**Hand-over note: five-finger robot hand for research labs**

I visited a group of university robotics labs. They want a dexterous right hand, with four fingers and an opposed thumb, for their small robot arms. They handle household objects and don't want to program each finger for each object. We expect 60 hands a year.

What they need:

- One open/close command. The digits find the object's shape by themselves.
- Hold 1.5 kg in a wrap grasp, on cylinders of 40 to 65 mm.
- With the digits half bent, press with 10 N at each fingertip and 15 N at the thumb's tip, all together.
- Close fully within 1 s, without load.
- The arm's emergency stop cuts the supply. The object must stay held, and at the next start the hand must know how far it is closed.
- Students knock the fingers against benches, backwards and sideways. The fingers must give way and come back without repair.

Limits:

- Mass: 900 g at most, with everything needed to fit it to the arm.
- Length: 280 mm at most from the arm's flange to the longest fingertip, hand flat.
- Palm: 100 mm wide at most without the thumb and its base, and 60 mm deep at most with that base.

Interfaces:

- Tool flange to ISO 9409-1-31.5-4-M5, with its 20 mm pilot and 5 mm pin. The hand comes off often and must go back on one way round only.
- 24 V, 2 A at most, and an RS-485 bus, each on its own plug at the wrist end.
- Staff reach the controller's service connection without tools.

Surroundings: dry, clean rooms up to 35 °C.

The designer's answer:

**One command, five digits**

The digits must share one pull and go on closing after a neighbour has met the object. Five motors could do it. Of the size chosen below, at 162 g, they weigh 810 g of the 900 g allowed. Smaller ones would save mass, but still need five brakes and five controls.

So one motor pulls all five digits through a differential. Balance bars are the usual kind. A finger's strand shortens by 24 mm from flat to fully bent, while the fingers stand about 22 mm apart. A bar of that length can't let one finger close while the next is blocked.

Instead, one tendon runs out to each digit's tip and back, through thumb, index, middle, ring and little finger, and both ends wind on one drum. It slides through a digit that has stopped. It is braided polyethylene, 0.6 mm thick, and breaks at 450 N.

**Keeping the pull alive along the tendon**

From either end to the middle fingertip the tendon makes two and a half half-turns at the tips alone. On plain pins with a friction of 0.1, that leaves e^(−0.1 × 2.5π) = 46% of the pull. All 56 pulleys are therefore miniature ball bearings, and the tendon runs on their outer rings. In the segments and the palm, gaps narrower than the cord keep a slack tendon from slipping past them.

**Where the motor lies**

Motor, gearhead and brake are 76 mm long, and the drum with its bearing plate adds 22 mm. Across the palm, these 98 mm leave 2 mm of the permitted width for both walls. Lengthwise they fit, under a raised spine in the cover, with the tendon's guides in a plane below. The drum faces the wrist.

**Joints that may come apart**

A pinned hinge passes a sideways knock into its pin and lugs. Here each bend is two round lands of 7.5 mm radius that roll on each other, with gear teeth beside them against slipping. A rubber link draws them together. A knocked finger can jump out of its joint and spring home. The same segment serves along all digits, 15 mm wide, with two 2 mm cross pins 10.5 mm apart.

Elastic cords of 2 mm in side tubes open the digits. A second, pulling tendon would need its own slots on the drum and exact lengths. The fingers also spread on upright pins, by 15° at most, centred by the same cords.

The thumb swings through 88° on a 4 mm pin beside the palm, so that it can oppose the fingers.

**From motor to fingertip**

The motor is a 22 mm, 24 V, 15 W type with a 72:1 planetary gearhead that bears 1.8 N m. At 1.6 A, allowed for two seconds, the drum gets 29 mN m × 72 × 0.75, or about 1.56 N m. Half shut, the tendon leaves the drum at 9 mm radius, so each end pulls 1.56 / (2 × 0.009) = 87 N. With the hand flat it is 93 N.

| Axis, half bent | Needed | Available at 87 N |
|---|---|---|
| Finger base, 10 N at 46 mm | 0.46 N m | 2 × 87 × 5.4 mm = 0.94 N m |
| Thumb's first bend, 15 N at 46 mm | 0.69 N m | 2 × 87 × 5.1 mm = 0.89 N m |
| Thumb swing, 15 N at about 18 mm | 0.3 N m | 2 × 87 × 4.3 mm = 0.75 N m |

The thumb's first bend decides. It takes 67 N of tendon before friction and return cords. With these I estimate 71 to 78 N, still to be tested.

At this peak every pulley stays within its static rating by calculation. The tightest, on the thumb's swing pin, take 136 of 141 N, and a gearhead of over 78% efficiency, instead of the 75% reckoned with, would overload them. The pulleys asked for below must settle that too.

**Holding on without power**

A spring-applied brake of 25 mN m on the motor holds 25 × 72 = 1.8 N m at the drum, more than the 1.56 N m that closed the grasp. It can also take over after the two seconds at peak current.

An absolute encoder reads the drum's angle, and the controller counts turns. When the rail falls, a separate store keeps its 5 V up while it saves both.

The drum is 7075, with a slot 0.7 mm wide for each tendon end. The cord stacks turn on turn, in line with its idler. Each slot holds five turns: two stay on, 2.08 are the stroke, and the rest takes up creep.

**Shell and processes**

The palm is two milled halves of 6061. The lower one carries guides, drive and board, and the upper one the tops of the finger pivots. Milling gives the pin holes their position, and asks for rounded inner corners and for rooms that open upward or downward.

Segments, knuckles, nails, thumb base and covers are PA12, printed from powder. The segments' tubes, pulley pockets and pin holes cross in several directions, which would need a slide for each in a mould. Pin holes are printed small and reamed. Case screws stand on steel sleeves, so no plastic carries their preload.

The fingertip pads are moulded rubber. Links and palm pad are laser-cut from rubber sheet. Pulley axles are hardened and ground. Bearings, dowels, clips, screws, gearmotor, encoder and connectors are bought.

**Wrist and wiring**

A cup is screwed to the arm first. The hand's 38 mm spigot slides in and four radial screws hold it. A 5 mm pin pressed into the cup enters the tool flange at one end and a slot in the spigot at the other, so there is one way round.

Two round sockets at the wrist end take power and bus. Six leads end in plugs on one board beside the motor, and no two plugs share both series and pole count. A seventh header, with four poles, stands free under the hatch for the service cable. No wire enters a digit, so none is flexed. The price is that there is no touch sensing; grip force is judged from motor current.

**Assembly and service**

Guides go on the lower half, then the four fingers, with the tendon threaded as they go on. The upper half drops over the pivots. The drive unit, palm plate, thumb and wrist flange follow. The tendon's ends are knotted and wound through a window in the motor bracket, which is reached with only the cover off. Board, rim and cover close the hand. A magnetic hatch gives access to the service header.

**Check against the brief**

- Right hand: met; seen from its back, fingers up, the thumb is on the left.
- Self-adapting grasp on one command: the sliding tendon is meant to give it; to be tested on real objects.
- 1.5 kg on cylinders of 40 to 65 mm: to be tested. The tips together press with 55 N, so 14.7 N of weight needs a friction of 0.27 if all of that bears on the object.
- 10 N and 15 N at the tips: to be tested. By calculation the motor reaches them for two seconds, with a narrow margin at the thumb; after that the brake has to hold them.
- Closing within 1 s: not shown yet. 750° of drum at the no-load 1030°/s take 0.73 s, which leaves 0.27 s for the brake's release, the motor's run-up and the cords' drag; to be timed.
- Hold through a power cut: the brake's torque suffices on calculation, 1.8 against 1.56 N m; how much grip is lost before it engages, and later to the cord's creep, is to be tested.
- Known position at restart: to be tested.
- Knocks: not met yet with the brake on, where a hard one can overload the gearhead, and perhaps the thumb's cradle (first and last weak spots below); how the fingers give way and spring home is to be tested.
- Mass: estimated at 700 to 800 g; to be weighed.
- Length: met, 245 of 280 mm.
- Palm: met, 87.5 of 100 mm wide, and 53 of 60 mm deep with the thumb's base.
- Flange, one way round: met, with four M5 holes on a 31.5 mm circle, the 20 mm pilot, and the 5 mm pin in the spigot's only slot. The M5 screws aren't in the model yet.
- Coming off often: open. The radial screws' M3 threads in the aluminium spigot need steel inserts, which the model lacks, and a test of repeated fitting.
- Supply of 2 A at 24 V: not certain. Motor and brake take 1.7 A and leave 0.3 A, or 7.2 W, for the 5 V rail's 5 W and its converter's loss. The tolerance of the motor's current limit has to be worked into this sum.
- RS-485 and separate plugs: met, with three poles for the bus and four for power, both at the wrist end.
- Service access without tools: the hatch lifts off by hand, and the service header stands under its opening; the reach to it, on the board about 24 mm below the hatch, is to be tested.
- Dry rooms up to 35 °C: there are no seals, which suits them. The motor driver's temperature after repeated peaks needs a bench test.
- 60 a year: the processes suit it; not costed.

Weak spots, of which I accept only the second:

- A hard tug on the braked hand makes the brake slip at about 2.4 N m, which is more than the gearhead's 1.8 N m. With the hand flat, the tendon then reaches 2.4 / (2 × 0.0084) = 143 N, which takes some pulleys past their static rating by up to half. A backward knock against a bench can pull as hard, so before release the hand needs a 72:1 gearhead that bears at least 2.4 N m, which may be heavier but at most 2 mm longer, as the middle finger's return cords end 2.5 mm in front of the brake, and pulleys that a test has shown to run freely after 143 N. The model still has the 1.8 N m gearhead and pulleys that haven't passed this test.
- The tendon fixes only the sum of the bends, so in free air the cords decide which joint moves first.
- The printed cradle under the thumb is estimated at 28 MPa in its corners at the peak, and at 28 × 143 / 93 = 43 MPa when a tug makes the brake slip, which is near the strength of printed PA12. The brake can also keep the 28 MPa on for as long as a grasp lasts, so the cradle may creep. Before release it needs thicker corners or aluminium, and a load test at 143 N of tendon. The short front seat of the thumb's swing pin needs that test too.

design.py (build123d, millimetres) builds the pieces and their assembly, and ends with product, the parts list, where each made piece names the folder of its shop programs. Its other words: bodies: what moves as one, the first standing still; joins: how the copies of a body hold; joints: a tree, each at 0 in the pose drawn; flexible: thin and springy; stops: copies that meet at the end of a range; couples: gears, screws, belts and cables; cables: drawn only; order: each copy with the way it comes from, and how far; show: about six seconds of the product at work; stands: false if it is held, hung or bolted down; mounted: what a wall, door or bench holds; part_of: the larger machine; yearly: how many are made in a year; spec: the ratings, loads, sizes and flows of such a product; drives: what moves each axis; tools: tool points with their payload. Part 1 of 3:

FILE: design.py
"""Five-finger tendon hand: 19 joints, closed by one gearmotor that winds up both ends of one tendon, which runs through all five digits."""
import functools
import math
from collections import defaultdict, namedtuple

from build123d import *


M2, M2_5, M3 = 2, 2.5, 3  # screws in metal are set with medium threadlocker
M2_CLEAR, M2_5_CLEAR, M3_CLEAR = 2.2, 2.7, 3.4
# Each screw of the palm and the thumb's block bears on a flanged steel sleeve, which stands on the tray: no plastic carries its preload
SLEEVE_BORE, SLEEVE_D, SLEEVE_FLANGE, SLEEVE_FLANGE_T, SLEEVE_CHAMFER, SLEEVE_COUNTERBORE = 2.6, 4, 5.3, 0.5, 0.1, 5.5
SHAFT_CHAMFER, LEAD_IN, PRINTED_PLAY, GLUE = 0.3, 0.4, 0.2, 0.05

# ---- The tendon: braided polyethylene that breaks at 450 N. The peak pull is 93 N with the hand flat, 87 N half shut and 83 N in a fist
TENDON, STRAND_Y = 0.6, 1.5  # it runs out to a digit's tip and back, one strand on each side of the middle
# Its pulleys are miniature ball bearings, and it runs on their outer rings. With each: its static rating, and the most that the peak pull puts on it
Pulley = namedtuple("Pulley", "bore d width flange flange_t")
FINGER_PULLEY = Pulley(2, 6, 2.3, 7.5, 0.6)  # F692, beside one joint: 99 N, 73 N
SEGMENT_PULLEY = Pulley(2, 7, 2.5, 7, 0)  # MR72, between two joints: 129 N, 110 N with the fingertip on the palm
TIP_PULLEY = Pulley(4, 9, 2.5, 10.3, 0.6)  # F684, in the tips and as the thumb's idlers: 227 N, 182 N
GUIDE_PULLEY = Pulley(3, 8, 3, 9.5, 0.7)  # F693, the thumb's guides: 180 N, 147 N
SMALL_PULLEY = Pulley(4, 8, 2, 9.2, 0.6)  # MF84, on the swing pin: 141 N, 136 N
LARGE_PULLEY = Pulley(4, 9, 4, 10.3, 1)  # F684ZZ, in the palm: 227 N, 185 N
FINGER_R, SEGMENT_R, TIP_R, GUIDE_R, SMALL_R, LARGE_R = (
    (pulley.d + TENDON) / 2 for pulley in (FINGER_PULLEY, SEGMENT_PULLEY, TIP_PULLEY, GUIDE_PULLEY, SMALL_PULLEY, LARGE_PULLEY))
# The return cords are shock cord, latex in a polyester braid, which stretches by 110%. On each side of a finger one runs from the palm to the middle segment
# (65 long, 54 free) and one from there to the tip (35 long, 27 free); the thumb's runs over both its joints (60 long, 50 free). They reach 58% in a fist, and 67% at the stops
# The thumb's swing cord is knotted at both ends (33 long with the thumb open, 28 free)
# The thumb swings from 3.3 N of tendon on, base and middle joints bend from 4.5 N, and the fingers' tips from 5.1 N
SWING_CORD, RETURN_CORD = 1.5, 2
FERRULE_D, FERRULE_LENGTH = 3, 2.5  # crimped on each end of a digit's cords

# ---- Segment: x along the digit from its first pin, y across, z to its back
MODULE, TEETH, PRESSURE_ANGLE = 0.75, 20, 20
TOOTH_HEIGHT, TOOTH_DEPTH, BACKLASH = 0.6, 0.9, 0.12
ROLL_R = MODULE * TEETH / 2
LINK = 2 * ROLL_R  # between the two sector centres of a joint
SPAN = 10.5  # between the two sector pins of a segment
BEND = 90  # range of each rolling joint
STOP_FLAT = 7  # the lands roll on each other and bear the tendon's pull; at the stop, it presses their flats with 15 MPa
SLOT, LAND_TO, TEETH_FROM, TEETH_TO, CHEEK_FROM, SIDE, CHEEK_TO = 2.2, 3.7, 4, 5.5, 5.8, 6.6, 7.5  # layers, from the middle
SIDE_R, CHEEK_R, CHEEK_FOOT, CHEEK_RISE = 3.3, 10.4, 5.8, 6.7
TUBE_Y, TUBE_Z, TUBE_R, CORD_Y, CORD_HOLE = 5, 3.8, 2.2, 4.8, 2.2
TUBE_MOUTH = 0.6  # the radius over which a cord leaves its tube
SHOULDER, RAIL_FOOT, RAIL_TOP, RAIL_END, RAIL_EDGE = 1.8, 5.9, 7.5, 20, 0.3
RAIL_SADDLE, HORN_ROOT = (4, 8.1), -5
HORN_X, HORN_Z, HORN_R = -6.6, 9.2, 0.8
CHEEK_BACK, CHEEK_ARC, CHEEK_BLEND = SPAN - 0.6, (-97, -16), 4
WINDOW_FROM, WINDOW_TO = 1.4, 8.8
PULLEY_X, PULLEY_Z, BOSS_R = SPAN / 2, -7.5, 4.1  # bosses and fin meet the object, 0.6 proud of the pulleys between them
WEB, WEB_Z, WEB_R = 1.2, 1.2, 3.8
TENDON_Z = PULLEY_Z + FINGER_R
# Two pulleys lie on each axle, with a fin between them; the gaps round them are narrower than the tendon
POCKET_GAP, FIN, PULLEY_FROM, PULLEY_HUB, PULLEY_PLAY = 0.25, 1.4, 0.9, 3, 0.1
BRIDGE, BRIDGE_TOP, BRIDGE_UNDER = 6.8, 1.3, -2.9  # the strands pass 0.5 under it
PIN, PIN_LENGTH = 2, 14  # ISO 8734
PRESS, REAM_STOCK = 0.03, 0.02  # a pin's interference; what a printed hole leaves for the reamer
PIN_HOLE = PIN - PRESS - REAM_STOCK
ROLLER_D, ROLLER_T, ROLLER_WAIST, ROLLER_GROOVE, ROLLER_SEAT, RUNNING_BORE = 5.4, 4.2, 3, 1.6, 2.85, 2.1
LINK_R, LINK_T, LINK_SHANK, LINK_BLEND, LINK_EYE, LINK_SHORT = 2.5, 1.5, 2.4, 2, 2.6, 0.4  # the link is cut short, and its eyes tight
TONGUE, TONGUE_R = SLOT - 0.15, 2.3
AXLE, AXLE_LENGTH, AXLE_CHAMFER, CLIP_AT = 1.98, 13.6, 0.2, TEETH_TO + 0.05
CLIP_D, CLIP_GROOVE, CLIP_T, GROOVE_WIDTH = 4, 1.5, 0.4, 0.5  # DIN 6799 1.5
# A shoe lies on the stop flats of the thumb's first segment; with the cradle's lip it keeps the segment from turning under the tendon: along the flat, and off it
CRADLE_SHOE, SHOE_PLAY = [(STOP_FLAT, 0), (STOP_FLAT, 2), (3, 3.5), (2, 0)], 0.1
# Fingertip
NAIL_HALF, NAIL_END, NAIL_FOOT, NAIL_CORNER = 7.2, 28.7, 5.7, 6.5
NAIL_HOLE_X, NAIL_HOLE, NAIL_HOLE_DEPTH, NAIL_BOSS_R = 21, 3, 4.4, 2.6
# The pulley that turns the tendon back lies just under the strands' line, so that they stay on the pulleys before it when the digit is straight
TIP_X, TIP_Z, TIP_ROOM, TIP_GAP, TIP_HUB = 17.6, -4.5, 5.4, 1.55, 5.2
FORK_R, FORK_TOP, FORK_LIP, TIP_CHEEK_R, TIP_CHEEK, TIP_AXLE_FROM, TIP_AXLE_LENGTH = 5.2, 1.2, 0.6, 3.1, 4, -3.9, 8
HEEL_X, HEEL_T, HEEL_FOOT, NECK_X = 12.2, 2, -9, 9.7  # the fork's heel bears the tendon's pull, on the end segment's two abutments
LAND_RELIEF, LAND_RELIEF_R = 0.6, 14  # in the end segment's trailing lands, where the strands begin to part
NAIL_TOP, NAIL_DROOP, NAIL_SEAM = RAIL_TOP - 0.1, 0.7, 0.25
NAIL_TONGUE = [(NECK_X, 0), (NECK_X, TIP_Z - TIP_CHEEK), (RAIL_END - 1, TIP_Z - TIP_CHEEK), (RAIL_END - 1, NAIL_FOOT), (RAIL_END + 1, NAIL_FOOT), (RAIL_END + 1, NAIL_TOP),
               (12.8, NAIL_TOP), (12.8, TONGUE_R), (SPAN, TONGUE_R)]
PAD_EDGE, PAD_HOLE, PAD_HOLE_X, PAD_WINDOW, PAD_WINDOW_Z = 1.6, 4, 21.7, (3.2, 2), -1.3
PAD_SEAT_R, PAD_SEAT_FRONT = CHEEK_R + 0.1, (RAIL_END + 0.7, -2.5)  # its hollow round the end segment's cheeks, and where that ends
PAD_DRAFT = 3  # where the mould's halves shut on each other: the rear face above the hollow, and the room round the pulley
PAD_PROFILE = [(SPAN, -11.8), (16, -11.7), (22, -8.8), (26, -2.4), (27.3, NAIL_FOOT)]
# Knuckle: a segment's leading half on an upright pivot
PIVOT_X, TAIL, TAIL_HALF, TAIL_TOP, TAIL_CHAMFER = -3.5, 5, 6.6, 8.7, 0.6
# A return cord crosses the spread joint between two flared mouths: the radius of the tail's and how far it is sunk, and the wall's countersink
TAIL_MOUTH, TAIL_MOUTH_SUNK, WALL_MOUTH = 1.2, 1.5, 4
STUB, STUB_BORE, STUB_LOWER, STUB_UPPER, STRAND_HOLE = 3, 3.05, 6, 10, 1.5

# ---- Palm: x to the thumb, y to the wrist, z up from the palm plate's face
LIFT = 63.3
PLATE_TOP, FLOOR, TRAY_TOP, ROOF, FRAME_TOP, DECK, TOP = 5.5, 8.5, 15.5, 28, 31.5, 37.5, 47  # floor, roof and the tray's seam
KNUCKLE_Z, CORD_Z = 17, 13
EAVE_R, EAVE_RUN_OUT = 1.5, 3  # the blend under the roof's front edge
LEFT, WAIST_LEFT, WRIST_LEFT, WRIST_RIGHT, WAIST_RIGHT, RIGHT = -54, -44, -29, 19.5, 31, 33.5
FRONT, SHOULDER_Y, REAR = -30.8, 95, 107
# Outlines are corners with their radii
FLANKS = [(RIGHT, 41, 4), (WAIST_RIGHT, 52, 4), (WAIST_RIGHT, SHOULDER_Y, 1), (WRIST_RIGHT, SHOULDER_Y, 2), (WRIST_RIGHT, REAR, 1), (WRIST_LEFT, REAR, 1),
          (WRIST_LEFT, SHOULDER_Y, 2), (WAIST_LEFT, SHOULDER_Y, 1), (WAIST_LEFT, 56, 4), (LEFT, 21, 3)]
BROW = [(LEFT, -18.5, 7), (-14, FRONT, 6), (12.5, FRONT, 6), (RIGHT, -25, 8)]
ROOM_RIGHT, ROOM_REAR, BOARD_WALL, SOCKET_WALL, SHELF_LEFT, SHELF_REAR = 27.4, 101, -41.5, 91, 18.6, 28
ROOM_WALLS = [(ROOM_RIGHT, 42, 5), (28.5, 52, 5), (28.5, SOCKET_WALL, 2.5), (17, SOCKET_WALL, 2), (17, ROOM_REAR, 6), (-26.5, ROOM_REAR, 6), (-26.5, 92.5, 2), (-36.5, 92.5, 2.5),
              (-36.5, 85, 2), (BOARD_WALL, 85, 2.5), (BOARD_WALL, 56, 5), (-49.5, 28, 5), (-46.5, 20, 5), (-46.5, 9, 2.5), (-34, 7, 2), (-34, 1.8, 2.5), (-12, 1.8, 2),
              (-12, -6, 2.5), (8.3, -6, 2.5), (8.3, 1.5, 2)]
ROOM = [(20, 1.5, 5), (ROOM_RIGHT, 3.5, 2.5), *ROOM_WALLS]
PIT = [(SHELF_LEFT, 1.5, 2), (SHELF_LEFT, SHELF_REAR, 2), (ROOM_RIGHT, SHELF_REAR, 2.5), *ROOM_WALLS]  # the room without the shelf for the thumb's two guides
SEAMS, SEAM_DEPTH = [((90, FRAME_TOP), (90, 14)), ((81, 14.5), (81, 10.3)), ((53.5, 31), (58, 26.2))], 0.3  # on the right flank: y and z of their ends
POSTS, POST = [(-34.3, -14.5), (-12, -25), (10.3, -25)], 4  # between the fingers: x and front
CORNER_POST = (29.8, -7.5)
FLOOR_LIP, NOTCH, NOTCH_LENGTH, NOTCH_DEPTH = 2.8, 6.35, 4, 3.5  # the tendon's notches are one cutter wide
COUNTERSINK, THREAD_DEPTH, DOWEL_DEPTH, DOWEL_SEAT, CORD_WALL = 6.8, 6, 5, 4, 5
CASE_SCREWS = [(-50.4, 16), (-40, 88.5), (-24.8, 102.8), (15.3, 102.8), (29.6, 10.3)]
FOOT_SCREWS, CASE_SEAT = [(29.6, 23.5), (29.6, 35.5)], 4
DOWELS, DOWEL, DOWEL_LENGTH = [(-5, 104), (30.2, 29.5)], 3, 8
CORD_WELL, CORD_WELL_D, CORD_WELL_DEPTH = (-49.2, 11.2), 4.6, 13  # for the ferrule of the little finger's outer return cord
FERRULE_SEATS = {"index": (1.5, 3.3), "middle": (-6, -6), "ring": (1.8, 1.8), "little": (9.46, 8.16)}  # y behind each bay's wall, left and right
PLATE_FRONT = [(LEFT, -11.5, 4), (-39, -13.3, 4), (-33, -18.6, 4), (-15.5, -18.6, 4), (-11, -26.6, 4), (10.5, -26.6, 4), (15, -20, 4), (32, -18, 4), (RIGHT, -7, 4)]
PALM_PAD = [(-44, -8, 5), (22, -12, 5), (22, 92, 8), (-34, 92, 8), (-36, 50, 20), (-44, 24, 20)]
PALM_PAD_T, PALM_PAD_SUNK, PLATE_EDGE = 1.5, 0.5, 0.9
PLATE_LIP = 0.7  # the blend on its upper edge

# ---- Back cover
WALL, SPINE_LEFT, SPINE_RIGHT, SPINE_FRONT, POD_FOOT, STEP_Y, STEP_TOP = 2, -18.5, 15.5, -0.5, 21, 65, 22.5  # the wall's thickness
RIM_TOP, RIM_WIDTH, RIM_R, RIM_FLANGE, RIM_END = 34.6, 2.4, 2, 1, -10  # the flange under the cover
DECK_FRONTS = [(-49, -2), (0, -14), (27, -5)]  # where the three facets behind the rim reach the deck
LEFT_FOOT, RIGHT_FOOT = (WAIST_LEFT, -1), (POD_FOOT, -2)  # where the spine's front facets reach it
CREASE = [(WAIST_LEFT, 55, DECK), (-23, 0, 45.3), (-42.5, -1, DECK)]  # the corners of a facet in the left slope
# Each blend: its radius, and a point near each of its edges
BLENDS = [(1.5, (SPINE_RIGHT, 30, TOP)), (3, (POD_FOOT, 30, DECK)), (2, (STEP_TOP, 80, TOP)), (4, (SPINE_LEFT, 50, TOP)),
          (1.2, (RIGHT, 10, DECK), (RIGHT, RIM_END, DECK)), (2, (0, SPINE_FRONT, TOP)), (1, (0, REAR, TOP))]
FRONT_SCREWS = [(POSTS[0][0], -11, 35.5), (POSTS[1][0], -22.4, 36.3), (POSTS[2][0], -22.4, 36.3)]  # x, y and the head's seat
SIDE_SCREWS = [(*CASE_SCREWS[0], 33.3), (*CASE_SCREWS[4], 33.3)]
REAR_SCREW = (0.5, 94, 45.3)
COVER_BORE, COVER_BOSS = 4.8, 7
HATCH, HATCH_T, HATCH_GAP, HATCH_LEDGE = (-31, -14.3, 7, 40.3), 1.2, 0.2, 1.5  # from x, to x, from y, to y
HATCH_NOTCH = 4
HATCH_MAGNETS, HATCH_MAGNET, MAGNET_Z, MAGNET_BOSS = [(-18, 10.5), (-18, 36.8)], (3, 1), 44.9, 4.7
SLITS, SLIT = [(SPINE_LEFT - 0.4, 92), (WRIST_RIGHT - 0.2, 92)], (0.7, 6, 0.8)
DIAMOND, DIAMOND_WEB, DIAMOND_T = [(15.8, TOP), (STEP_TOP + 0.6, TOP), (WAIST_RIGHT + 0.2, DECK + 0.2), (POD_FOOT + 0.1, DECK + 0.2)], 1.4, 1.52
LAMP, LAMP_D, LENS_T = (22, 41.3), 3, 1

# ---- Thumb
SWING_AT, SWING_Y, SWING_ANGLE, SWING_RANGE = (48.8, 0.7), 21, 50.5, (-26, 62)
THUMB_SEAT, THUMB_TWIST = (18, 0, -2), 19.5  # the first segment's first pin, from the swing axis
BLOCK_OUT, BLOCK_FRONT, BLOCK_CORNER, BLOCK_REAR, BLOCK_EAVE, BLOCK_RIDGE = 55.7, 2, 9.8, 39.8, 26, 36.4
HUB_R, HUB_FROM, HUB_TO, SWING_PIN, SWING_PIN_FROM, SWING_PIN_TO = 5.5, 19.6, 28.8, 4, 10.5, 37
LUG_R, LUG_WIDTH, LUG_T = 9.5, 5, 4  # at the hub's rear end: the open thumb's stop
KEEPERS, KEEPER_X, KEEPER_SEAT = (13, 33.5), 51.5, 6.5
KEEPER_GROOVE, KEEPER_WIDTH, SWING_PLAY = 2.9, 2.15, 0.04
BLOCK_SCREW, BLOCK_HOLE, BLOCK_HOLE_D, BLOCK_HOLE_TO = (38, 6.2, 7.7), (41.6, 12.1), 2, 9.2  # the small hole's depth
# The idlers hand the strands to the swing pulleys from so far over that they stay on these to the end of the swing
THUMB_IDLER, THUMB_PIN_FROM, THUMB_PIN_LENGTH, THUMB_CORD_Y, FOOT = (42.4, 9), 11.3, 12, 17.3, (26, 18)
IDLER_WAY, IDLER_WAY_LENGTH = 163, 15  # the slot by which the idlers go in from the palm's side: its angle and its length
PAIR_GAP = 0.1  # between two pulleys that lie flange to flange
BLOCK_HEEL, BLOCK_KEEL, BLOCK_GABLE, BLOCK_EDGE, GABLE_BLEND, KEEL_BLEND = -3, 42.4, 17, 0.7, 2.5, 20
KEEPER_BORE, KEEPER_PILOT, KEEPER_DEPTH = 5.2, 1.8, 10
# The two legs of the slot on its front: from and to along it, from and to in z, and depth.
# The upright leg keeps a wall of 0.8 to the block's inner face and to the sleeve
BLOCK_SLOT = [((1.1, 2.3), (3, 16.4), 0.6), ((2.3, 12.5), (15, 16.4), 1.5)]
FLUTE_AT, FLUTE_R, FLUTE_SLANT = (15.5, 11.8), 2, 7
# Rooms in the block, as x and z: for the root's hub and the strands' sweep
HUB_ROOM = [(BLOCK_OUT + 1, -9), (BLOCK_OUT + 1, 16.3), (47, 16.3), (47, 5)]
SWING_ROOM = [(38, -9), (53.7, -9), (53.7, SWING_AT[1]), SWING_AT, (47.8, 6.8), THUMB_IDLER]
# The swing cord's bore rises from the corner of the hub's room, clear of the lug; its knot lies on the floor of a pocket that the frame closes
SWING_CORD_Y, SWING_CORD_RISE, SWING_CORD_BORE, KNOT_POCKET = 22, 45, 15, 4.5
CRADLE_ROOM = (7.5, 32.5)  # from y, to y
# The root: its cradle round the first segment's sector, and the horn on which the return cord pulls
CRADLE_BACK, CRADLE_HOLLOW, CRADLE_ARC = -10.6, ROLL_R + TOOTH_HEIGHT + 0.3, (246, 168)
CRADLE = [(-ROLL_R - 0.05, SHOULDER, 0), (-ROLL_R - 0.05, TUBE_Z + 0.7, 0), (-6.3, RAIL_FOOT, 0), (HORN_ROOT - 0.3, RAIL_FOOT, 0), (HORN_ROOT - 0.3, RAIL_TOP, 0.6),
          (CRADLE_BACK, RAIL_TOP, 0.6), (CRADLE_BACK, -6, 2), (-6.6, -10.2, 3), (-3.4, -10.2, 0.5)]
# In the segment's slot, a gusset ties the tongue to the cradle's lip, and a rib between the two strands ties it to the shoe
CRADLE_GUSSET = [(-10, ROLLER_D / 2), (-2, ROLLER_D / 2), (-5.4, 6.9), (-10, 6.9)]
CRADLE_RIB, CRADLE_RIB_T, CRADLE_HOLE = [(0.8, 0), (-10, 0), (-10, -5), (-6, -9), (-1.5, -10), (0.8, -7.7)], 2, 1.3
HORN_AT, HORN_WIDTH = (8.6, 4, 10.3), 5.4
HORN_BACK, HORN_FRONT = [(3, HUB_R - 1), (6.8, 7.8), (6.6, 12)], [(9, 12.7), (10, 8.5), (9.4, 2)]

# ---- Drive. The gearmotor looks toward the wrist, and its brake toward the fingers
MOTOR_X, MOTOR_Z, MOTOR_FACE = -1.5, 30, 75
MOTOR_D, GEARHEAD, MOTOR_BODY, BRAKE_D, BRAKE_LENGTH, MOTOR_PILOT, MOTOR_PITCH_R, MOTOR_HOLES = 22, 32, 34, 18, 10, 16, 9.5, 6
SHAFT, SHAFT_LENGTH, SHAFT_FLAT, FLAT_FROM, SHAFT_PLAY = 6, 16, 2.5, 2.5, 0.02  # the drum is broached to the shaft's D; the flat bears 165 MPa at the peak
BEARING_BORE, BEARING_D, BEARING_T, BEARING_RACE = 8, 12, 3.5, 9.2  # MR128
BRACKET_HALF, BRACKET_WALL, BRACKET_REAR, BRACKET_CORNER, WINDOW_SILL, WINDOW_R = 13.5, 78, 92, 9, 33, 3.3
DRIVE_REAR, BEARING_PLATE_FOOT = 97, 9.5  # the bearing plate closes the bracket behind the drum
BRACKET_TOP, SHAFT_WAY, MOTOR_SCREW_WAY = MOTOR_Z + BRACKET_HALF, 11.2, 4.1
PILOT_DEPTH, BRACKET_THREAD, SHORT_THREAD = 1.2, 6.5, 4.8
BRACKET_SCREWS = [(MOTOR_X - 3, 77.3), (MOTOR_X + 10.3, 77.3), (MOTOR_X + 4.5, 88)]
PLATE_SCREWS, PLATE_DOWEL = [(MOTOR_X - 1, 13.5), (MOTOR_X + 10, 13.5)], (MOTOR_X + 10, 19.5)  # the idlers' pin is the plate's second dowel
# Each end is wound turn upon turn in a slot as wide as itself, in line with its idler: there is no fleet angle.
# A slot holds 5 turns under its rim: 2 stay on, 2.08 are the stroke, and the rest winds up 57 mm of stretch and creep
TRACKS, TRACK_WIDTH, TRACK_MOUTH, DRUM_ROOT, DRUM_TURNS, DEAD_TURNS = (81.7, 88), 0.7, 1.1, 7.2, 5, 2
DRUM_FLANGE, DRUM_CHEEK, DRUM_MAGNET = 2 * (DRUM_ROOT + DRUM_TURNS * TENDON + 0.2), 1, (6, 2.5)
SHROUD = DRUM_FLANGE + 0.4  # round the drum's rims, it leaves a slack tendon no way past them
KNOT_GROOVE, KNOT_ROOT, KNOT_HOLE, KNOT_HOLE_R = 3.15, 11, 1, 7.8  # the knots lie between the slots
ENCODER_R, ENCODER_T, ENCODER_EAR_T, ENCODER_PITCH_R, ENCODER_EARS = 7.5, 3.5, 1.5, 9.5, (30, 150, 270)
IDLER_X, IDLER_Z, IDLER_SLOT, IDLER_SLOT_END, IDLER_PIN, TUNNEL_TOP = MOTOR_X - 10.1, CORD_Z + LARGE_R, 4.3, MOTOR_X - 4.2, 20, 14.5
WINDOW = (BRACKET_WALL, TRACKS[1] + DRUM_CHEEK)

# ---- The tendon's guides in the palm
# Hardened pins, put in from below. clip: DIN 6799 groove, outside and thickness; the shim bears on the inner ring
Post = namedtuple("Post", "d head clip shim")
LARGE_POST, SMALL_POST = Post(LARGE_PULLEY.bore, 6, (3.2, 7, 0.6), (4, 5.5, 0.2)), Post(GUIDE_PULLEY.bore, 5, (2.3, 6, 0.6), (3, 4.5, 0.2))
POST_D, POST_PLAY, POST_LENGTH, POST_HEAD_T, POST_BOSS, POST_CLIP_Z = LARGE_POST.d, 0.02, 11.2, 1.2, 7, 15.1
BOSS_TOP, SHELF_TOP, THUMB_CORD_Z = 10.8, 11.8, 13.5
Guide = namedtuple("Guide", "x y r")  # r is positive where the tendon goes round it anticlockwise
FIRST_GUIDE, LAST_GUIDE = Guide(18.4, TRACKS[0] - LARGE_R, -LARGE_R), Guide(-28.3, TRACKS[1] - LARGE_R, -LARGE_R)
THUMB_GUIDES = [Guide(22.4, THUMB_CORD_Y + way * (STRAND_Y + GUIDE_R), GUIDE_R) for way in (1, -1)]
FINGER_GUIDES = [Guide(x, 55, LARGE_R) for x in (5, -12.1, -30)]
LARGE_GUIDES = [FIRST_GUIDE, *FINGER_GUIDES, LAST_GUIDE]
GUARD_RIGHT, GUARD_NOSE = ROOM_RIGHT - 0.5, 24  # it ends short over the thumb's two guides
GUARD = [(SHELF_LEFT - 2, 5, 2), (GUARD_NOSE, 5, 1), (GUARD_NOSE, 29.5, 1), (GUARD_RIGHT, 29.5, 1), (GUARD_RIGHT, 85, 2), (12.5, 85, 2), (12.5, 70, 2), (10, 70, 1), (10, 62, 2),
         (-22.4, 62, 2), (-22.4, 90.6, 2), (-35.2, 90.6, 3), (-35.2, 66, 2), (-37, 62, 2), (-37, 48, 2), (SHELF_LEFT - 2, 48, 2)]
GUARD_UNDER, GUARD_TOP, GUARD_GAP, GUARD_SKIRT, SKIRT_SHORT = 14.4, 16, 0.25, 1, 32  # each skirt ends that many degrees short of the wrap
GUARD_FEET, GUARD_FOOT = [(-29.5, 70), (13.5, 66), (23.5, 33)], 5

# ---- Board, sockets and wrist
BOARD, BOARD_R, BOARD_T, STANDOFF = (BOARD_WALL + 0.6, -16.5, 12, 83.5), 2, 1.6, 12  # from x, to x, from y, to y
BOARD_HOLES = [(-35, 15), (-33.5, 40.5), (-19.2, 66), (-38, 80.5)]
# No two plugs have the same series and count of poles, so no lead fits another's header. ends: the header's length beyond its outer poles
Series = namedtuple("Series", "pitch ends depth header mated")
JST_EH, JST_PH, JST_ZH, PICOBLADE = Series(2.5, 5, 3.8, 6, 8.1), Series(2, 3.9, 4.5, 6, 8), Series(1.5, 3, 3.5, 4.5, 5.6), Series(1.25, 3, 3.2, 4.2, 4.7)
Plug = namedtuple("Plug", "piece x y series poles")
PLUGS = {"power": Plug("Power plug", -31, 80.3, JST_EH, 2), "bus": Plug("Plug 3-pole", -21.7, 80.3, JST_PH, 3),
         "motor": Plug("Plug 2-pole", -21, 72.5, JST_PH, 2), "drum encoder": Plug("Encoder plug", -22, 58.8, JST_ZH, 3),
         "lamp": Plug("Lamp plug", -21, 35.5, PICOBLADE, 2), "brake": Plug("Brake plug", -21.5, 15.3, JST_ZH, 2),
         "service": Plug("Service header", -23, 25, JST_PH, 4)}  # under the hatch's opening; no lead of the hand ends in it
SOCKET_X, SOCKET_THREAD, SOCKET_HEXAGON, POWER_SOCKET, BUS_SOCKET = 25.6, 8, 10, (26.5, 10.8, 16), (10.5, 10.4, 10)  # z, ring's diameter, length
# The wrist's spigot is doweled to the frame, and sits in the adapter's cup under four radial screws
WRIST_X, WRIST_Z, WRIST_D, WRIST_PLAY, WRIST_LENGTH, WRIST_FLOOR, WRIST_HOLE, WRIST_CHAMFER = -4.75, 18.5, 38, 0.05, 9, 2.5, 12, 0.5
WRIST_SCREWS, WRIST_COUNTERBORE, WRIST_DOWELS = [(x, z) for x in (-8, 8) for z in (-7.5, 7.5)], 6, [(-14.5, 0), (14.5, 0)]
RADIAL_AT, RADIAL_ANGLES, RADIAL_THREAD = 5, range(18, 360, 90), 6.2
ADAPTER_D, ADAPTER_FROM, ADAPTER_FLOOR, ADAPTER_CHAMFER = 43, 1, 6.5, 1
# The adapter mates with a tool flange to ISO 9409-1-31.5-4-M5; its one pin clocks the adapter on the arm, and the hand in the adapter
ISO_CIRCLE, ISO_PILOT, ISO_PILOT_LENGTH, ISO_PIN, ISO_PIN_LENGTH, ISO_PIN_ANGLE, PIN_IN_SPIGOT = 31.5, 19.98, 2.5, 5, 14, 90, 3.5
M5_CLEAR, M5_COUNTERBORE, M5_SEAT = 5.5, 9, 3.7  # for low heads, DIN 7984

Finger = namedtuple("Finger", "x y fan spread bends")
FINGERS = {"index": Finger(20.5, -7, 6, (-5, 15), (19, 44, 8.5)),
           "middle": Finger(-1, -14, 1.5, (-5, 5), (19, 22, 40)),
           "ring": Finger(-23, -6, -1.5, (-5, 5), (15.5, 34.5, 30)),
           "little": Finger(-45, 0, -6, (-15, 5), (13.5, 41, 48))}
PIVOTS = [(finger.x, finger.y) for finger in FINGERS.values()]
THUMB_BENDS = (48.5, 42)


def polar(r, angle, x=0, y=0):
    return x + r * math.cos(math.radians(angle)), y + r * math.sin(math.radians(angle))


def side(y):
    """The plane of side views at y; an extrusion from it runs toward -y."""
    return Plane.XZ.offset(-y)


def along_y(x, y, z):
    """Places a piece with its z axis along +y."""
    return Location((x, y, z), (-90, 0, 0))


def along_x(x, y, z):
    """Places a piece with its z axis along +x."""
    return Location((x, y, z), (0, 90, 0))


def level(z):
    return Plane.XY.offset(z)


def rounded(corners):
    """A face through corners (x, y, radius)."""
    with BuildSketch() as face:
        with BuildLine():
            FilletPolyline(*[c[:2] for c in corners], radius=[c[2] for c in corners], close=True)
        make_face()
    return face.sketch


def turned(profile):
    """A solid of revolution about z through the points (r, z)."""
    with BuildPart() as solid:
        with BuildSketch(Plane.XZ):
            Polygon(*profile, align=None)
        revolve(axis=Axis.Z)
    return solid.part


def cut_below(a, b, c, inset=0):
    """The plane through three corners, looking up, and set in by a wall."""
    normal = (Vector(b) - Vector(a)).cross(Vector(c) - Vector(a))
    return Plane(a, z_dir=normal if normal.Z > 0 else -normal).offset(-inset)


LOW, HIGH = (Align.CENTER, Align.CENTER, Align.MIN), (Align.CENTER, Align.CENTER, Align.MAX)
UPSIDE_DOWN = Rot(180, 0, 0)


def lead_in(d, size=LEAD_IN):
    """The chamfer at the mouth of a hole that looks along +z."""
    return turned([(0, 0), (d / 2 + size, 0), (d / 2 - 0.1, -size - 0.1), (0, -size - 0.1)])


def bell_mouth(d, r):
    """The rounded mouth of a cord's hole that looks along +z."""
    with BuildPart() as mouth:
        with BuildSketch(Plane.XZ):
            Rectangle(d / 2 + r, r, align=(Align.MIN, Align.MAX))
            with Locations((d / 2 + r, -r)):
                Circle(r + 0.02, mode=Mode.SUBTRACT)
        revolve(axis=Axis.Z)
    return mouth.part


def sleeve_seat(length):
    """The counterbore and the hole for a sleeve; the floor under its flange is z = 0, and looks along +z."""
    r = (SLEEVE_D - PRESS - REAM_STOCK) / 2
    return turned([(0, -length), (r, -length), (r, 0), (SLEEVE_COUNTERBORE / 2, 0), (SLEEVE_COUNTERBORE / 2, BLOCK_OUT - RIGHT), (0, BLOCK_OUT - RIGHT)])


# ================================================================ Digits


def sector(first, count, x):
    """Involute teeth round (x, 0), from the angle first, anticlockwise."""
    base, root, tip = ROLL_R * math.cos(math.radians(PRESSURE_ANGLE)), ROLL_R - TOOTH_DEPTH, ROLL_R + TOOTH_HEIGHT
    involute = lambda r: math.degrees(math.tan(math.acos(base / r)) - math.acos(base / r))
    half = lambda r: 90 / TEETH - math.degrees(BACKLASH / 2 / ROLL_R) + involute(ROLL_R) - involute(max(r, base))
    with BuildSketch() as teeth:
        with BuildLine():
            last = (x, 0)
            for angle in (first + k * 360 / TEETH for k in range(count)):
                up, down = ([polar(r, angle + way * half(r), x) for r in (root, base, ROLL_R, tip)] for way in (-1, 1))
                Polyline(last, *up[:2])
                ThreePointArc(*up[1:])
                Line(up[3], down[3])
                ThreePointArc(*down[1:])
                Line(down[1], last := down[0])
            Line(last, (x, 0))
        make_face()
    return teeth.sketch


def gear_outline():
    """The body of a segment with both sectors; their teeth are half a pitch apart."""
    step, root = 360 / TEETH, ROLL_R - TOOTH_DEPTH
    with BuildSketch() as outline:
        with Locations((SPAN / 2, 0)):
            SlotCenterToCenter(SPAN, 2 * root)
        add(sector(180 - step / 2, 6, 0))
        add(sector(-3 * step, 4, SPAN))
        split(bisect_by=Plane.XZ.offset(-SHOULDER), keep=Keep.TOP)
    return outline.sketch


def land_outline():
    """The smooth rolling lands; each runs out in a flat that meets its neighbour's at the full bend."""
    stop = polar(STOP_FLAT, -BEND / 2 - 90, *polar(ROLL_R, -BEND / 2, SPAN))
    with BuildSketch() as outline:
        with BuildLine():
            Polyline((SPAN / 2, SHOULDER), (SPAN + ROLL_R, SHOULDER), (SPAN + ROLL_R, 0))
            RadiusArc((SPAN + ROLL_R, 0), polar(ROLL_R, -BEND / 2, SPAN), ROLL_R)
            Polyline(polar(ROLL_R, -BEND / 2, SPAN), stop, (SPAN / 2, stop[1]))
            mirror(about=Plane.YZ.offset(SPAN / 2))
        make_face()
    return outline.sketch


def shoe(corners):
    """Lies on the stop flats of a segment's trailing end."""
    points = [polar(along, -BEND / 2 - 90, *polar(ROLL_R + SHOE_PLAY + off, -BEND / 2)) for along, off in corners]
    with BuildPart() as wedge:
        with BuildSketch(side(LAND_TO)):
            Polygon(*[(-x, z) for x, z in points], align=None)
        extrude(amount=2 * LAND_TO)
    return wedge.part


def rail_outline():
    """The rail on a segment's back: its horn rides over the end of the rail before it."""
    with BuildSketch() as outline:
        with BuildLine():
            ThreePointArc((HORN_X, HORN_Z + HORN_R), RAIL_SADDLE, (RAIL_END - HORN_R, RAIL_TOP))
            RadiusArc((RAIL_END - HORN_R, RAIL_TOP), (RAIL_END, RAIL_TOP - HORN_R), HORN_R)
            Polyline((RAIL_END, RAIL_TOP - HORN_R), (RAIL_END - 0.2, RAIL_FOOT), (SPAN + ROLL_R, RAIL_FOOT), (SPAN + ROLL_R, SHOULDER + 1),
                     (HORN_ROOT, SHOULDER + 1), (HORN_ROOT, RAIL_TOP + 0.3), (HORN_X, HORN_Z - HORN_R))
            ThreePointArc((HORN_X, HORN_Z - HORN_R), (HORN_X - HORN_R, HORN_Z), (HORN_X, HORN_Z + HORN_R))
        make_face()
    return outline.sketch


def cheek_outline():
    """The shield outside the leading sector, which keeps the next segment in line."""
    with BuildSketch() as outline:
        with BuildLine():
            heel, toe = (polar(CHEEK_R, angle, SPAN) for angle in CHEEK_ARC)
            Polyline(heel, (CHEEK_BACK, -CHEEK_FOOT + 1), (SPAN, 0), (SPAN + CHEEK_FOOT, SHOULDER), (SPAN + ROLL_R, TOOTH_HEIGHT), toe)
            RadiusArc(toe, heel, CHEEK_R)
        make_face()
        fillet(outline.vertices().sort_by(Axis.X)[-1], CHEEK_BLEND)
    return outline.sketch


def pulley_pocket(pulley):
    """Round the pulleys' rims, and open toward the palm's side."""
    r = pulley.flange / 2 + POCKET_GAP
    with BuildSketch() as pocket:
        with Locations((PULLEY_X, PULLEY_Z - r)):
            SlotCenterToCenter(2 * r, 2 * r, rotation=90)
    return pocket.sketch


def pocket_half(pulley):
    return PULLEY_FROM + pulley.width + POCKET_GAP


# The mouths of a segment's two tubes, looking out
REAR_MOUTHS = [along_x(-ROLL_R, y, TUBE_Z) * UPSIDE_DOWN for y in (-CORD_Y, CORD_Y)]
FRONT_MOUTHS = [along_x(SPAN + ROLL_R, y, TUBE_Z) for y in (-CORD_Y, CORD_Y)]


@functools.cache
def phalanx(pulley):
    """What segments, end segments and knuckles share, with a pocket for two such pulleys."""
    with BuildPart() as segment:
        # Lands, teeth and side plate, from the slot outward
        extrude(side(LAND_TO) * (land_outline() - pulley_pocket(pulley)), LAND_TO - SLOT)
        extrude(side(TEETH_FROM) * (gear_outline() & land_outline()), TEETH_FROM - LAND_TO)
        extrude(side(TEETH_TO) * gear_outline(), TEETH_TO - TEETH_FROM)
        with BuildSketch(side(CHEEK_FROM)):
            add(gear_outline())
            split(bisect_by=Plane.YZ.offset(CHEEK_BACK))
        extrude(amount=CHEEK_FROM - TEETH_TO)
        with BuildSketch(side(SIDE)):
            with Locations((SPAN / 2, 0)):
                SlotCenterToCenter(SPAN, 2 * SIDE_R)
            with Locations((SPAN, 0)):
                Circle(CHEEK_FOOT + 0.4)
            with Locations((PULLEY_X, PULLEY_Z)):
                Circle(BOSS_R, mode=Mode.SUBTRACT)
            split(bisect_by=Plane.XZ.offset(-SHOULDER - 1), keep=Keep.TOP)
        extrude(amount=SIDE - TEETH_TO)
        with BuildPart():
            extrude(side(CHEEK_TO) * cheek_outline(), CHEEK_TO - CHEEK_FROM)
            with Locations(along_y(SPAN, SIDE, 0)):
                Cone(CHEEK_FOOT, CHEEK_RISE, CHEEK_TO - SIDE, align=LOW, mode=Mode.SUBTRACT)
        # Boss for the pulleys' axle, with a hub for the inner ring
        with Locations(along_y(PULLEY_X, TEETH_TO, PULLEY_Z)):
            Cylinder(BOSS_R, TEETH_TO - pocket_half(pulley), align=HIGH)
            Cylinder(PULLEY_HUB / 2, TEETH_TO - PULLEY_FROM - pulley.width - PULLEY_PLAY, align=HIGH)
        # Tube for the elastic cord; its ends are the stop of the straight finger
        with BuildPart():
            with BuildSketch(Plane.YZ.offset(-ROLL_R)):
                with Locations((TUBE_Y, TUBE_Z)):
                    Circle(TUBE_R)
                with Locations((SLOT, SHOULDER)):
                    Rectangle(TUBE_Y - SLOT, 2 * TUBE_R, align=Align.MIN)
                with Locations((TUBE_Y, TUBE_Z)):
                    Rectangle(6 * TUBE_R, 2 * (TUBE_Z - SHOULDER), mode=Mode.INTERSECT)
            extrude(amount=SPAN + LINK)
            with BuildSketch(side(CHEEK_TO)):
                Polygon((-ROLL_R, TUBE_Z + 0.6), (-ROLL_R + 1.4, RAIL_FOOT), (-ROLL_R, RAIL_FOOT), align=None)
            extrude(amount=CHEEK_TO, mode=Mode.SUBTRACT)
        with BuildPart() as rail:
            extrude(side(SIDE) * rail_outline(), SIDE - SLOT)
            fillet(rail.edges().sort_by(SortBy.LENGTH)[-2:], RAIL_EDGE)
        with Locations(Plane.YZ.offset(-ROLL_R) * Location((CORD_Y, TUBE_Z))):
            Cylinder(CORD_HOLE / 2, SPAN + LINK, align=LOW, mode=Mode.SUBTRACT)
        with Locations((WINDOW_FROM, SLOT + 1, SHOULDER)):
            Box(WINDOW_TO - WINDOW_FROM, CHEEK_TO, RAIL_FOOT - SHOULDER, align=Align.MIN, mode=Mode.SUBTRACT)
        with Locations(along_y(0, SIDE, 0), along_y(SPAN, SIDE, 0), along_y(PULLEY_X, TEETH_TO, PULLEY_Z)):
            add(lead_in(PIN, SHAFT_CHAMFER), mode=Mode.SUBTRACT)
        mirror(about=Plane.XZ)
        # Bridge between the two sides, with a seat for each roller; the web above it, and the fin below
        with BuildSketch(side(SLOT)):
            with Locations((SPAN / 2, BRIDGE_TOP)):
                Rectangle(BRIDGE, BRIDGE_TOP - BRIDGE_UNDER, align=(Align.CENTER, Align.MAX))
            with Locations((0, 0), (SPAN, 0)):
                Circle(ROLLER_SEAT, mode=Mode.SUBTRACT)
        extrude(amount=2 * SLOT)
        with BuildSketch(side(WEB / 2)):
            with Locations((SPAN / 2, WEB_Z)):
                SlotCenterToCenter(SPAN - PIN, 2 * WEB_R)
            with Locations((0, 0), (SPAN, 0)):
                Circle(ROLLER_SEAT, mode=Mode.SUBTRACT)
            with Locations((SPAN / 2, 0)):
                Rectangle(SPAN + PIN, RAIL_TOP, align=(Align.CENTER, Align.MIN), mode=Mode.INTERSECT)
        extrude(amount=WEB)
        with Locations(along_y(PULLEY_X, 0, PULLEY_Z)):
            Cylinder(BOSS_R, FIN)
            Cylinder(PULLEY_HUB / 2, 2 * (PULLEY_FROM - PULLEY_PLAY))
        with Locations((PULLEY_X, 0, PULLEY_Z)):
            Box(BRIDGE, FIN, BRIDGE_UNDER - PULLEY_Z, align=LOW)
        with Locations(along_y(0, 0, 0), along_y(SPAN, 0, 0)):
            Cylinder(PIN_HOLE / 2, 2 * CHEEK_TO, mode=Mode.SUBTRACT)
        with Locations(along_y(PULLEY_X, 0, PULLEY_Z)):
            Cylinder(PIN / 2, 2 * CHEEK_TO, mode=Mode.SUBTRACT)
    return segment.part


def make_segment():
    with BuildPart() as segment:
        add(phalanx(SEGMENT_PULLEY))
        with Locations(*REAR_MOUTHS, *FRONT_MOUTHS):
            add(bell_mouth(CORD_HOLE, TUBE_MOUTH), mode=Mode.SUBTRACT)
    return segment.part


TIP = Pos(TIP_X, 0, TIP_Z)  # the tip's pulley


def make_end_segment():
    """Its leading sectors give way to the nail's fork; the ferrules of its return cords bear on the far ends of its tubes."""
    with BuildPart() as segment:
        add(phalanx(FINGER_PULLEY))
        # An abutment on each side for the fork's heel, and the room for the fork
        for y in (TEETH_TO, -pocket_half(FINGER_PULLEY)):
            with BuildSketch(side(y)):
                Polygon((PULLEY_X + BOSS_R - 1, HEEL_FOOT), (HEEL_X, HEEL_FOOT), (HEEL_X, TIP_Z), (PULLEY_X + BOSS_R - 1, TIP_Z), align=None)
            extrude(amount=TEETH_TO - pocket_half(FINGER_PULLEY))
        with Locations((HEEL_X, 0, TIP_Z + TIP_GAP)):
            Box(ROLL_R, 2 * TEETH_TO, ROLL_R, align=(Align.MIN, Align.CENTER, Align.MAX), mode=Mode.SUBTRACT)
        with BuildSketch(level(SHOULDER)):
            with Locations((TIP_X, 0)):
                Circle(TIP_ROOM)
                Rectangle(TIP_ROOM, 2 * TEETH_TO)
        extrude(amount=-ROLL_R, mode=Mode.SUBTRACT)
        # A groove in each side for a strand on its way to the tip's pulley, and the relief before it
        with BuildSketch(level(TIP_Z)):
            Polygon((PULLEY_X, PULLEY_FROM), (TIP_X, PULLEY_FROM), (TIP_X, TIP_ROOM), (PULLEY_X, SLOT + LAND_RELIEF), align=None)
            mirror(about=Plane.XZ)
        extrude(amount=TENDON + POCKET_GAP, both=True, mode=Mode.SUBTRACT)
        with BuildPart(mode=Mode.SUBTRACT):
            with Locations(along_y(PULLEY_X, SLOT, PULLEY_Z), along_y(PULLEY_X, -SLOT, PULLEY_Z) * UPSIDE_DOWN):
                Cone(LAND_RELIEF_R, FINGER_PULLEY.flange / 2, LAND_RELIEF, align=LOW)
            split(bisect_by=level(BRIDGE_UNDER - POCKET_GAP), keep=Keep.BOTTOM)
            split(bisect_by=Plane.YZ.offset(PULLEY_X), keep=Keep.BOTTOM)
        with Locations(*REAR_MOUTHS):
            add(bell_mouth(CORD_HOLE, TUBE_MOUTH), mode=Mode.SUBTRACT)
    return segment.part


def make_link():
    """The rubber ligament between the two sector centres of a joint. It draws the lands together, and lets a finger that is knocked back or aside dislocate and spring home."""
    eyes = [(LINK_SHORT / 2, 0), (LINK - LINK_SHORT / 2, 0)]
    with BuildPart() as link:
        with BuildSketch() as outline:
            with Locations((LINK / 2, 0)):
                Rectangle(LINK, LINK_SHANK)
            with Locations(*eyes):
                Circle(LINK_R)
            fillet([corner for corner in outline.vertices() if abs(corner.Y) > 1], LINK_BLEND)
            with Locations(*eyes):
                Circle(LINK_EYE / 2, mode=Mode.SUBTRACT)
        extrude(amount=LINK_T)
    return link.part

def make_knuckle():
    """A segment's leading half with a tail, which turns on two stub pins and meets the bay's back wall at both ends of the spread."""
    bottom, top = FLOOR + PRINTED_PLAY - KNUCKLE_Z, ROOF - PRINTED_PLAY - KNUCKLE_Z
    back, front = PIVOT_X - TAIL, WINDOW_FROM + 0.3
    with BuildPart() as knuckle:
        add(phalanx(FINGER_PULLEY))
        split(bisect_by=Plane.YZ.offset(WINDOW_FROM + 0.1))
        split(bisect_by=level(PLATE_TOP + PRINTED_PLAY - KNUCKLE_Z))
        with BuildPart():
            with BuildSketch(level(bottom)) as tail:
                with Locations((back, 0)):
                    Rectangle(front - back, 2 * TAIL_HALF, align=(Align.MIN, Align.CENTER))
                chamfer(tail.vertices().group_by(Axis.X)[0], TAIL_CHAMFER)
            extrude(amount=TAIL_TOP - bottom)
            extrude(side(LAND_TO) * pulley_pocket(FINGER_PULLEY), 2 * LAND_TO, mode=Mode.SUBTRACT)
        with Locations((PIVOT_X, 0, TAIL_TOP)):
            Cylinder(TAIL - 1, top - TAIL_TOP, align=LOW)
            Hole(STUB_BORE / 2)
        with Locations(Pos(PIVOT_X, 0, top), Pos(PIVOT_X, 0, bottom) * UPSIDE_DOWN):
            add(lead_in(STUB_BORE, LEAD_IN + 0.2), mode=Mode.SUBTRACT)
        for x, y, z, d in ((back + TAIL_MOUTH_SUNK, CORD_Y, TUBE_Z, CORD_HOLE), (back, STRAND_Y, TENDON_Z, STRAND_HOLE)):
            with Locations(along_x(x, y, z) * UPSIDE_DOWN, along_x(x, -y, z) * UPSIDE_DOWN):
                Cylinder(d / 2, front + 0.5 - x, align=HIGH, mode=Mode.SUBTRACT)
                Cylinder(d / 2 + TAIL_MOUTH, TAIL, align=LOW, mode=Mode.SUBTRACT)
                add(bell_mouth(d, TAIL_MOUTH), mode=Mode.SUBTRACT)
        with Locations(*FRONT_MOUTHS):
            add(bell_mouth(CORD_HOLE, TUBE_MOUTH), mode=Mode.SUBTRACT)
    return knuckle.part


def fork_cheek(play=0):
    """Under the tip's pulley, as wide as its flange: the pad bears on it, and not on the pulley."""
    top, foot = -TIP_GAP, -TIP_CHEEK - play
    return TIP * turned([(0, top), (FORK_R + play, top), (FORK_R + play, top - FORK_LIP - play), (TIP_CHEEK_R + play, foot), (0, foot)])


def make_nail():
    """Ends the digit: a tongue on the last pin, the fork for the tip's pulley with its heel, and the nail plate."""
    with BuildPart() as nail:
        with BuildSketch(side(TONGUE)):
            Polygon(*NAIL_TONGUE, align=None)
            with Locations((SPAN, 0)):
                Circle(TONGUE_R)
        extrude(amount=2 * TONGUE)
        with BuildSketch(level(NAIL_FOOT)) as plate:
            with Locations((RAIL_END + NAIL_SEAM, 0)):
                Rectangle(NAIL_END - RAIL_END - NAIL_SEAM, 2 * NAIL_HALF, align=(Align.MIN, Align.CENTER))
            fillet(plate.vertices().group_by(Axis.X)[-1], NAIL_CORNER)
        extrude(amount=NAIL_TOP - NAIL_FOOT)
        # The plate's back falls toward the tip
        with BuildSketch(side(NAIL_HALF)):
            with BuildLine():
                start, tip = (NAIL_HOLE_X + 1, NAIL_TOP), (NAIL_END, NAIL_TOP - NAIL_DROOP)
                TangentArc(start, tip, tangent=(1, 0))
                Polyline(tip, (NAIL_END, NAIL_TOP + 1), (start[0], NAIL_TOP + 1), start)
            make_face()
        extrude(amount=2 * NAIL_HALF, mode=Mode.SUBTRACT)
        # The fork: a disc over the pulley, a cheek under it, and a hub on each for its inner ring
        with Locations(TIP):
            Cylinder(FORK_R, FORK_TOP - TIP_Z, align=LOW)
        with Locations((NAIL_HOLE_X, 0, TIP_Z + TIP_GAP)):
            Cylinder(NAIL_BOSS_R, NAIL_FOOT - TIP_Z - TIP_GAP, align=LOW)
        add(fork_cheek())
        with BuildSketch(level(TIP_Z - TIP_CHEEK)):
            Polygon((HEEL_X + SHOE_PLAY, 0), (TIP_X, 0), (TIP_X - 1, TIP_CHEEK_R - 0.3), (HEEL_X + HEEL_T, TEETH_TO - PRINTED_PLAY), (HEEL_X + SHOE_PLAY, TEETH_TO - PRINTED_PLAY), align=None)
            mirror(about=Plane.XZ)
        extrude(amount=TIP_CHEEK - TIP_GAP)
        with Locations(TIP):
            Cylinder(TIP_ROOM, 2 * TIP_GAP, mode=Mode.SUBTRACT)
        with Locations(TIP * Pos(0, 0, TIP_GAP), TIP * UPSIDE_DOWN * Pos(0, 0, TIP_GAP)):
            Cylinder(TIP_HUB / 2, TIP_GAP - TIP_PULLEY.width / 2 - PULLEY_PLAY, align=HIGH)
        with Locations(TIP * Pos(0, 0, TIP_AXLE_FROM + TIP_AXLE_LENGTH)):
            Cylinder((TIP_PULLEY.bore - PRESS - REAM_STOCK) / 2, 2 * TIP_AXLE_LENGTH, align=HIGH, mode=Mode.SUBTRACT)
        with Locations(TIP * UPSIDE_DOWN * Pos(0, 0, TIP_CHEEK)):
            add(lead_in(TIP_PULLEY.bore, SHAFT_CHAMFER), mode=Mode.SUBTRACT)
        with Locations(along_y(SPAN, 0, 0)):
            Hole(PIN_HOLE / 2)
        with Locations((NAIL_HOLE_X, 0, NAIL_TOP)):
            Hole(NAIL_HOLE / 2, NAIL_HOLE_DEPTH)
    return nail.part


@functools.cache
def pad_skin():
    """The outside of the tip pad."""
    with BuildPart() as skin:
        with BuildSketch(level(NAIL_FOOT)) as plan:
            with Locations((SPAN, 0)):
                Rectangle(PAD_PROFILE[-1][0] - SPAN, 2 * NAIL_HALF, align=(Align.MIN, Align.CENTER))
            fillet(plan.vertices().group_by(Axis.X)[-1], NAIL_CORNER - 1)
        extrude(amount=PAD_PROFILE[0][1] - NAIL_FOOT - 1)
        with BuildPart(mode=Mode.INTERSECT) as belly:
            with BuildSketch(side(NAIL_HALF + 0.2)):
                with BuildLine():
                    Spline(*PAD_PROFILE, tangents=((1, 0), (0.1, 1)))
                    Polyline(PAD_PROFILE[-1], (PAD_PROFILE[-1][0] + 0.1, NAIL_FOOT + 1), (SPAN, NAIL_FOOT + 1), PAD_PROFILE[0])
                make_face()
            extrude(amount=2 * NAIL_HALF + 0.4)
            fillet(belly.edges().filter_by(GeomType.BSPLINE), PAD_EDGE)
    return skin.part


def pad_seat(half=CHEEK_TO + 1):
    """The room that the last segment and the nail take in the pad, so far to each side; it opens toward the knuckle."""
    r, (front, knee), lean = PAD_SEAT_R, PAD_SEAT_FRONT, math.tan(math.radians(PAD_DRAFT))
    top = front + (RAIL_TOP - knee) * lean
    with BuildPart() as seat:
        with BuildSketch(side(half)):
            with BuildLine():
                Polyline((SPAN, -r), (0, -r), (0, RAIL_TOP), (top, RAIL_TOP), PAD_SEAT_FRONT)
                ThreePointArc(PAD_SEAT_FRONT, polar(r, -50, SPAN), (SPAN, -r))
            make_face()
        extrude(amount=2 * half)
        add(fork_cheek(TIP_ROOM - FORK_R))
        # Round the pulley, with draft up to the floor of the room for the nail's boss
        foot, floor = TIP_Z - TIP_GAP - FORK_LIP - TIP_ROOM + FORK_R, TIP_Z + TIP_GAP - 0.1
        wide = TIP_ROOM + (floor - foot) * lean
        with Locations((TIP_X, 0, foot)):
            Cone(TIP_ROOM, wide, floor - foot, align=LOW)
        for x, r in ((TIP_X, wide), (NAIL_HOLE_X, NAIL_BOSS_R + 0.1)):
            with Locations((x, 0, floor)):
                Cylinder(r, RAIL_TOP - floor, align=LOW)
    return seat.part


def pad_hole():
    """Through the pad's belly."""
    return Pos(PAD_HOLE_X, 0, TIP_Z - TIP_GAP - FORK_LIP / 2) * Solid.make_cylinder(PAD_HOLE / 2, CHEEK_R, Plane.YX)


def pad_window(end=NAIL_END):
    """At the tip."""
    (width, height), start = PAD_WINDOW, TIP_X + TIP_ROOM - 1
    return Pos(start, -width / 2, PAD_WINDOW_Z - height / 2) * Solid.make_box(end - start, width, height)


def make_tip_pad():
    with BuildPart() as pad:
        add(pad_skin())
        for room in (pad_seat(), pad_hole(), pad_window()):
            add(room, mode=Mode.SUBTRACT)
    return pad.part


def make_roller():
    """A spool that turns on a sector pin; the link's eye is stretched into its waist."""
    with BuildPart() as roller:
        Cylinder(ROLLER_D / 2, ROLLER_T)
        with BuildSketch(Plane.XZ):
            with Locations((ROLLER_WAIST / 2, 0)):
                Rectangle(ROLLER_D, ROLLER_GROOVE, align=(Align.MIN, Align.CENTER))
        revolve(axis=Axis.Z, mode=Mode.SUBTRACT)
        Hole(RUNNING_BORE / 2)
        chamfer([edge for edge in roller.edges().filter_by(GeomType.CIRCLE) if edge.radius < ROLLER_WAIST / 2 - 0.1], SHAFT_CHAMFER)
    return roller.part


def make_axle():
    """Carries a segment's two pulleys, with a clip at each end."""
    with BuildPart() as axle:
        Cylinder(AXLE / 2, AXLE_LENGTH)
        chamfer(axle.edges().filter_by(GeomType.CIRCLE), AXLE_CHAMFER)
        with BuildSketch(Plane.XZ):
            with Locations(*[(CLIP_GROOVE / 2, way * (CLIP_AT + GROOVE_WIDTH / 2)) for way in (-1, 1)]):
                Rectangle(1, GROOVE_WIDTH, align=(Align.MIN, Align.CENTER))
        revolve(axis=Axis.Z, mode=Mode.SUBTRACT)
    return axle.part


# ================================================================ Thumb base
SEAT = Pos(THUMB_SEAT) * Rot(THUMB_TWIST - 90, 0, 0)  # the first segment, on the root
KNOT_SEAT = Pos(HUB_ROOM[2][0], SWING_CORD_Y, HUB_ROOM[2][1]) * Rot(0, SWING_CORD_RISE - 90, 0) * Pos(0, 0, SWING_CORD_BORE)  # in the block, looking out of its pocket


def make_thumb_root():
    """Turns on the swing pin (its y axis), and cradles the thumb's first segment."""
    with BuildPart() as cradle:
        with BuildSketch(side(SIDE)):
            with BuildLine():
                lower, upper = (polar(CRADLE_HOLLOW, angle) for angle in CRADLE_ARC)
                FilletPolyline(*[corner[:2] for corner in CRADLE], lower, radius=[corner[2] for corner in CRADLE[1:]])
                RadiusArc(lower, upper, CRADLE_HOLLOW)
                Line(upper, CRADLE[0][:2])
            make_face()
        extrude(amount=2 * SIDE)
        add(shoe(CRADLE_SHOE))
        # The tongue in the segment's slot, for its first pin, with its gusset and its rib
        with BuildSketch(side(TONGUE)):
            Circle(ROLLER_D / 2)
            Rectangle(-CRADLE_BACK, ROLLER_D, align=(Align.MAX, Align.CENTER))
            Polygon(*CRADLE_GUSSET, align=None)
        extrude(amount=2 * TONGUE)
        with BuildSketch(side(CRADLE_RIB_T / 2)):
            Polygon(*CRADLE_RIB, align=None)
        extrude(amount=CRADLE_RIB_T)
        with Locations(along_y(0, 0, 0)):
            Cylinder(PIN_HOLE / 2, 2 * SLOT, mode=Mode.SUBTRACT)
    with BuildPart() as root:
        add(cradle.part.moved(SEAT))
        with BuildSketch(side(HUB_TO - SWING_Y)):
            Circle(HUB_R)
            Rectangle(THUMB_SEAT[0] + CRADLE_BACK + 1, 2 * HUB_R, align=(Align.MIN, Align.CENTER))
        extrude(amount=HUB_TO - HUB_FROM)
        with Locations((0, HUB_TO - SWING_Y, 0)):
            Box(LUG_R, LUG_T, LUG_WIDTH, align=(Align.MAX, Align.MAX, Align.CENTER))
        with BuildSketch(side(HORN_AT[1] + HORN_WIDTH / 2)):
            with BuildLine():
                ThreePointArc(*HORN_BACK)
                Line(HORN_BACK[-1], HORN_FRONT[0])
                ThreePointArc(*HORN_FRONT)
                Line(HORN_FRONT[-1], HORN_BACK[0])
            make_face()
        extrude(amount=HORN_WIDTH)
        with Locations(along_y(0, 0, 0)):
            Hole(SWING_PIN / 2)
        # The hole for the return cord, and one along each strand's line from its swing pulley to the segment's pulley
        with Locations(along_x(*HORN_AT)):
            Cylinder(CORD_HOLE / 2, HORN_AT[0], mode=Mode.SUBTRACT)
        for hand in (-1, 1):
            start = Vector(0, THUMB_CORD_Y - SWING_Y + hand * (PAIR_GAP + SMALL_PULLEY.flange_t + SMALL_PULLEY.width) / 2, -SMALL_R)
            run = (SEAT * Pos(PULLEY_X, hand * STRAND_Y, PULLEY_Z + SEGMENT_R)).position - start
            with Locations(Plane(start, z_dir=run)):
                Cylinder(CRADLE_HOLE / 2, run.length, align=LOW, mode=Mode.SUBTRACT)
        with Locations(along_y(0, HUB_FROM - SWING_Y, 0) * UPSIDE_DOWN):
            add(lead_in(SWING_PIN), mode=Mode.SUBTRACT)
    return root.part
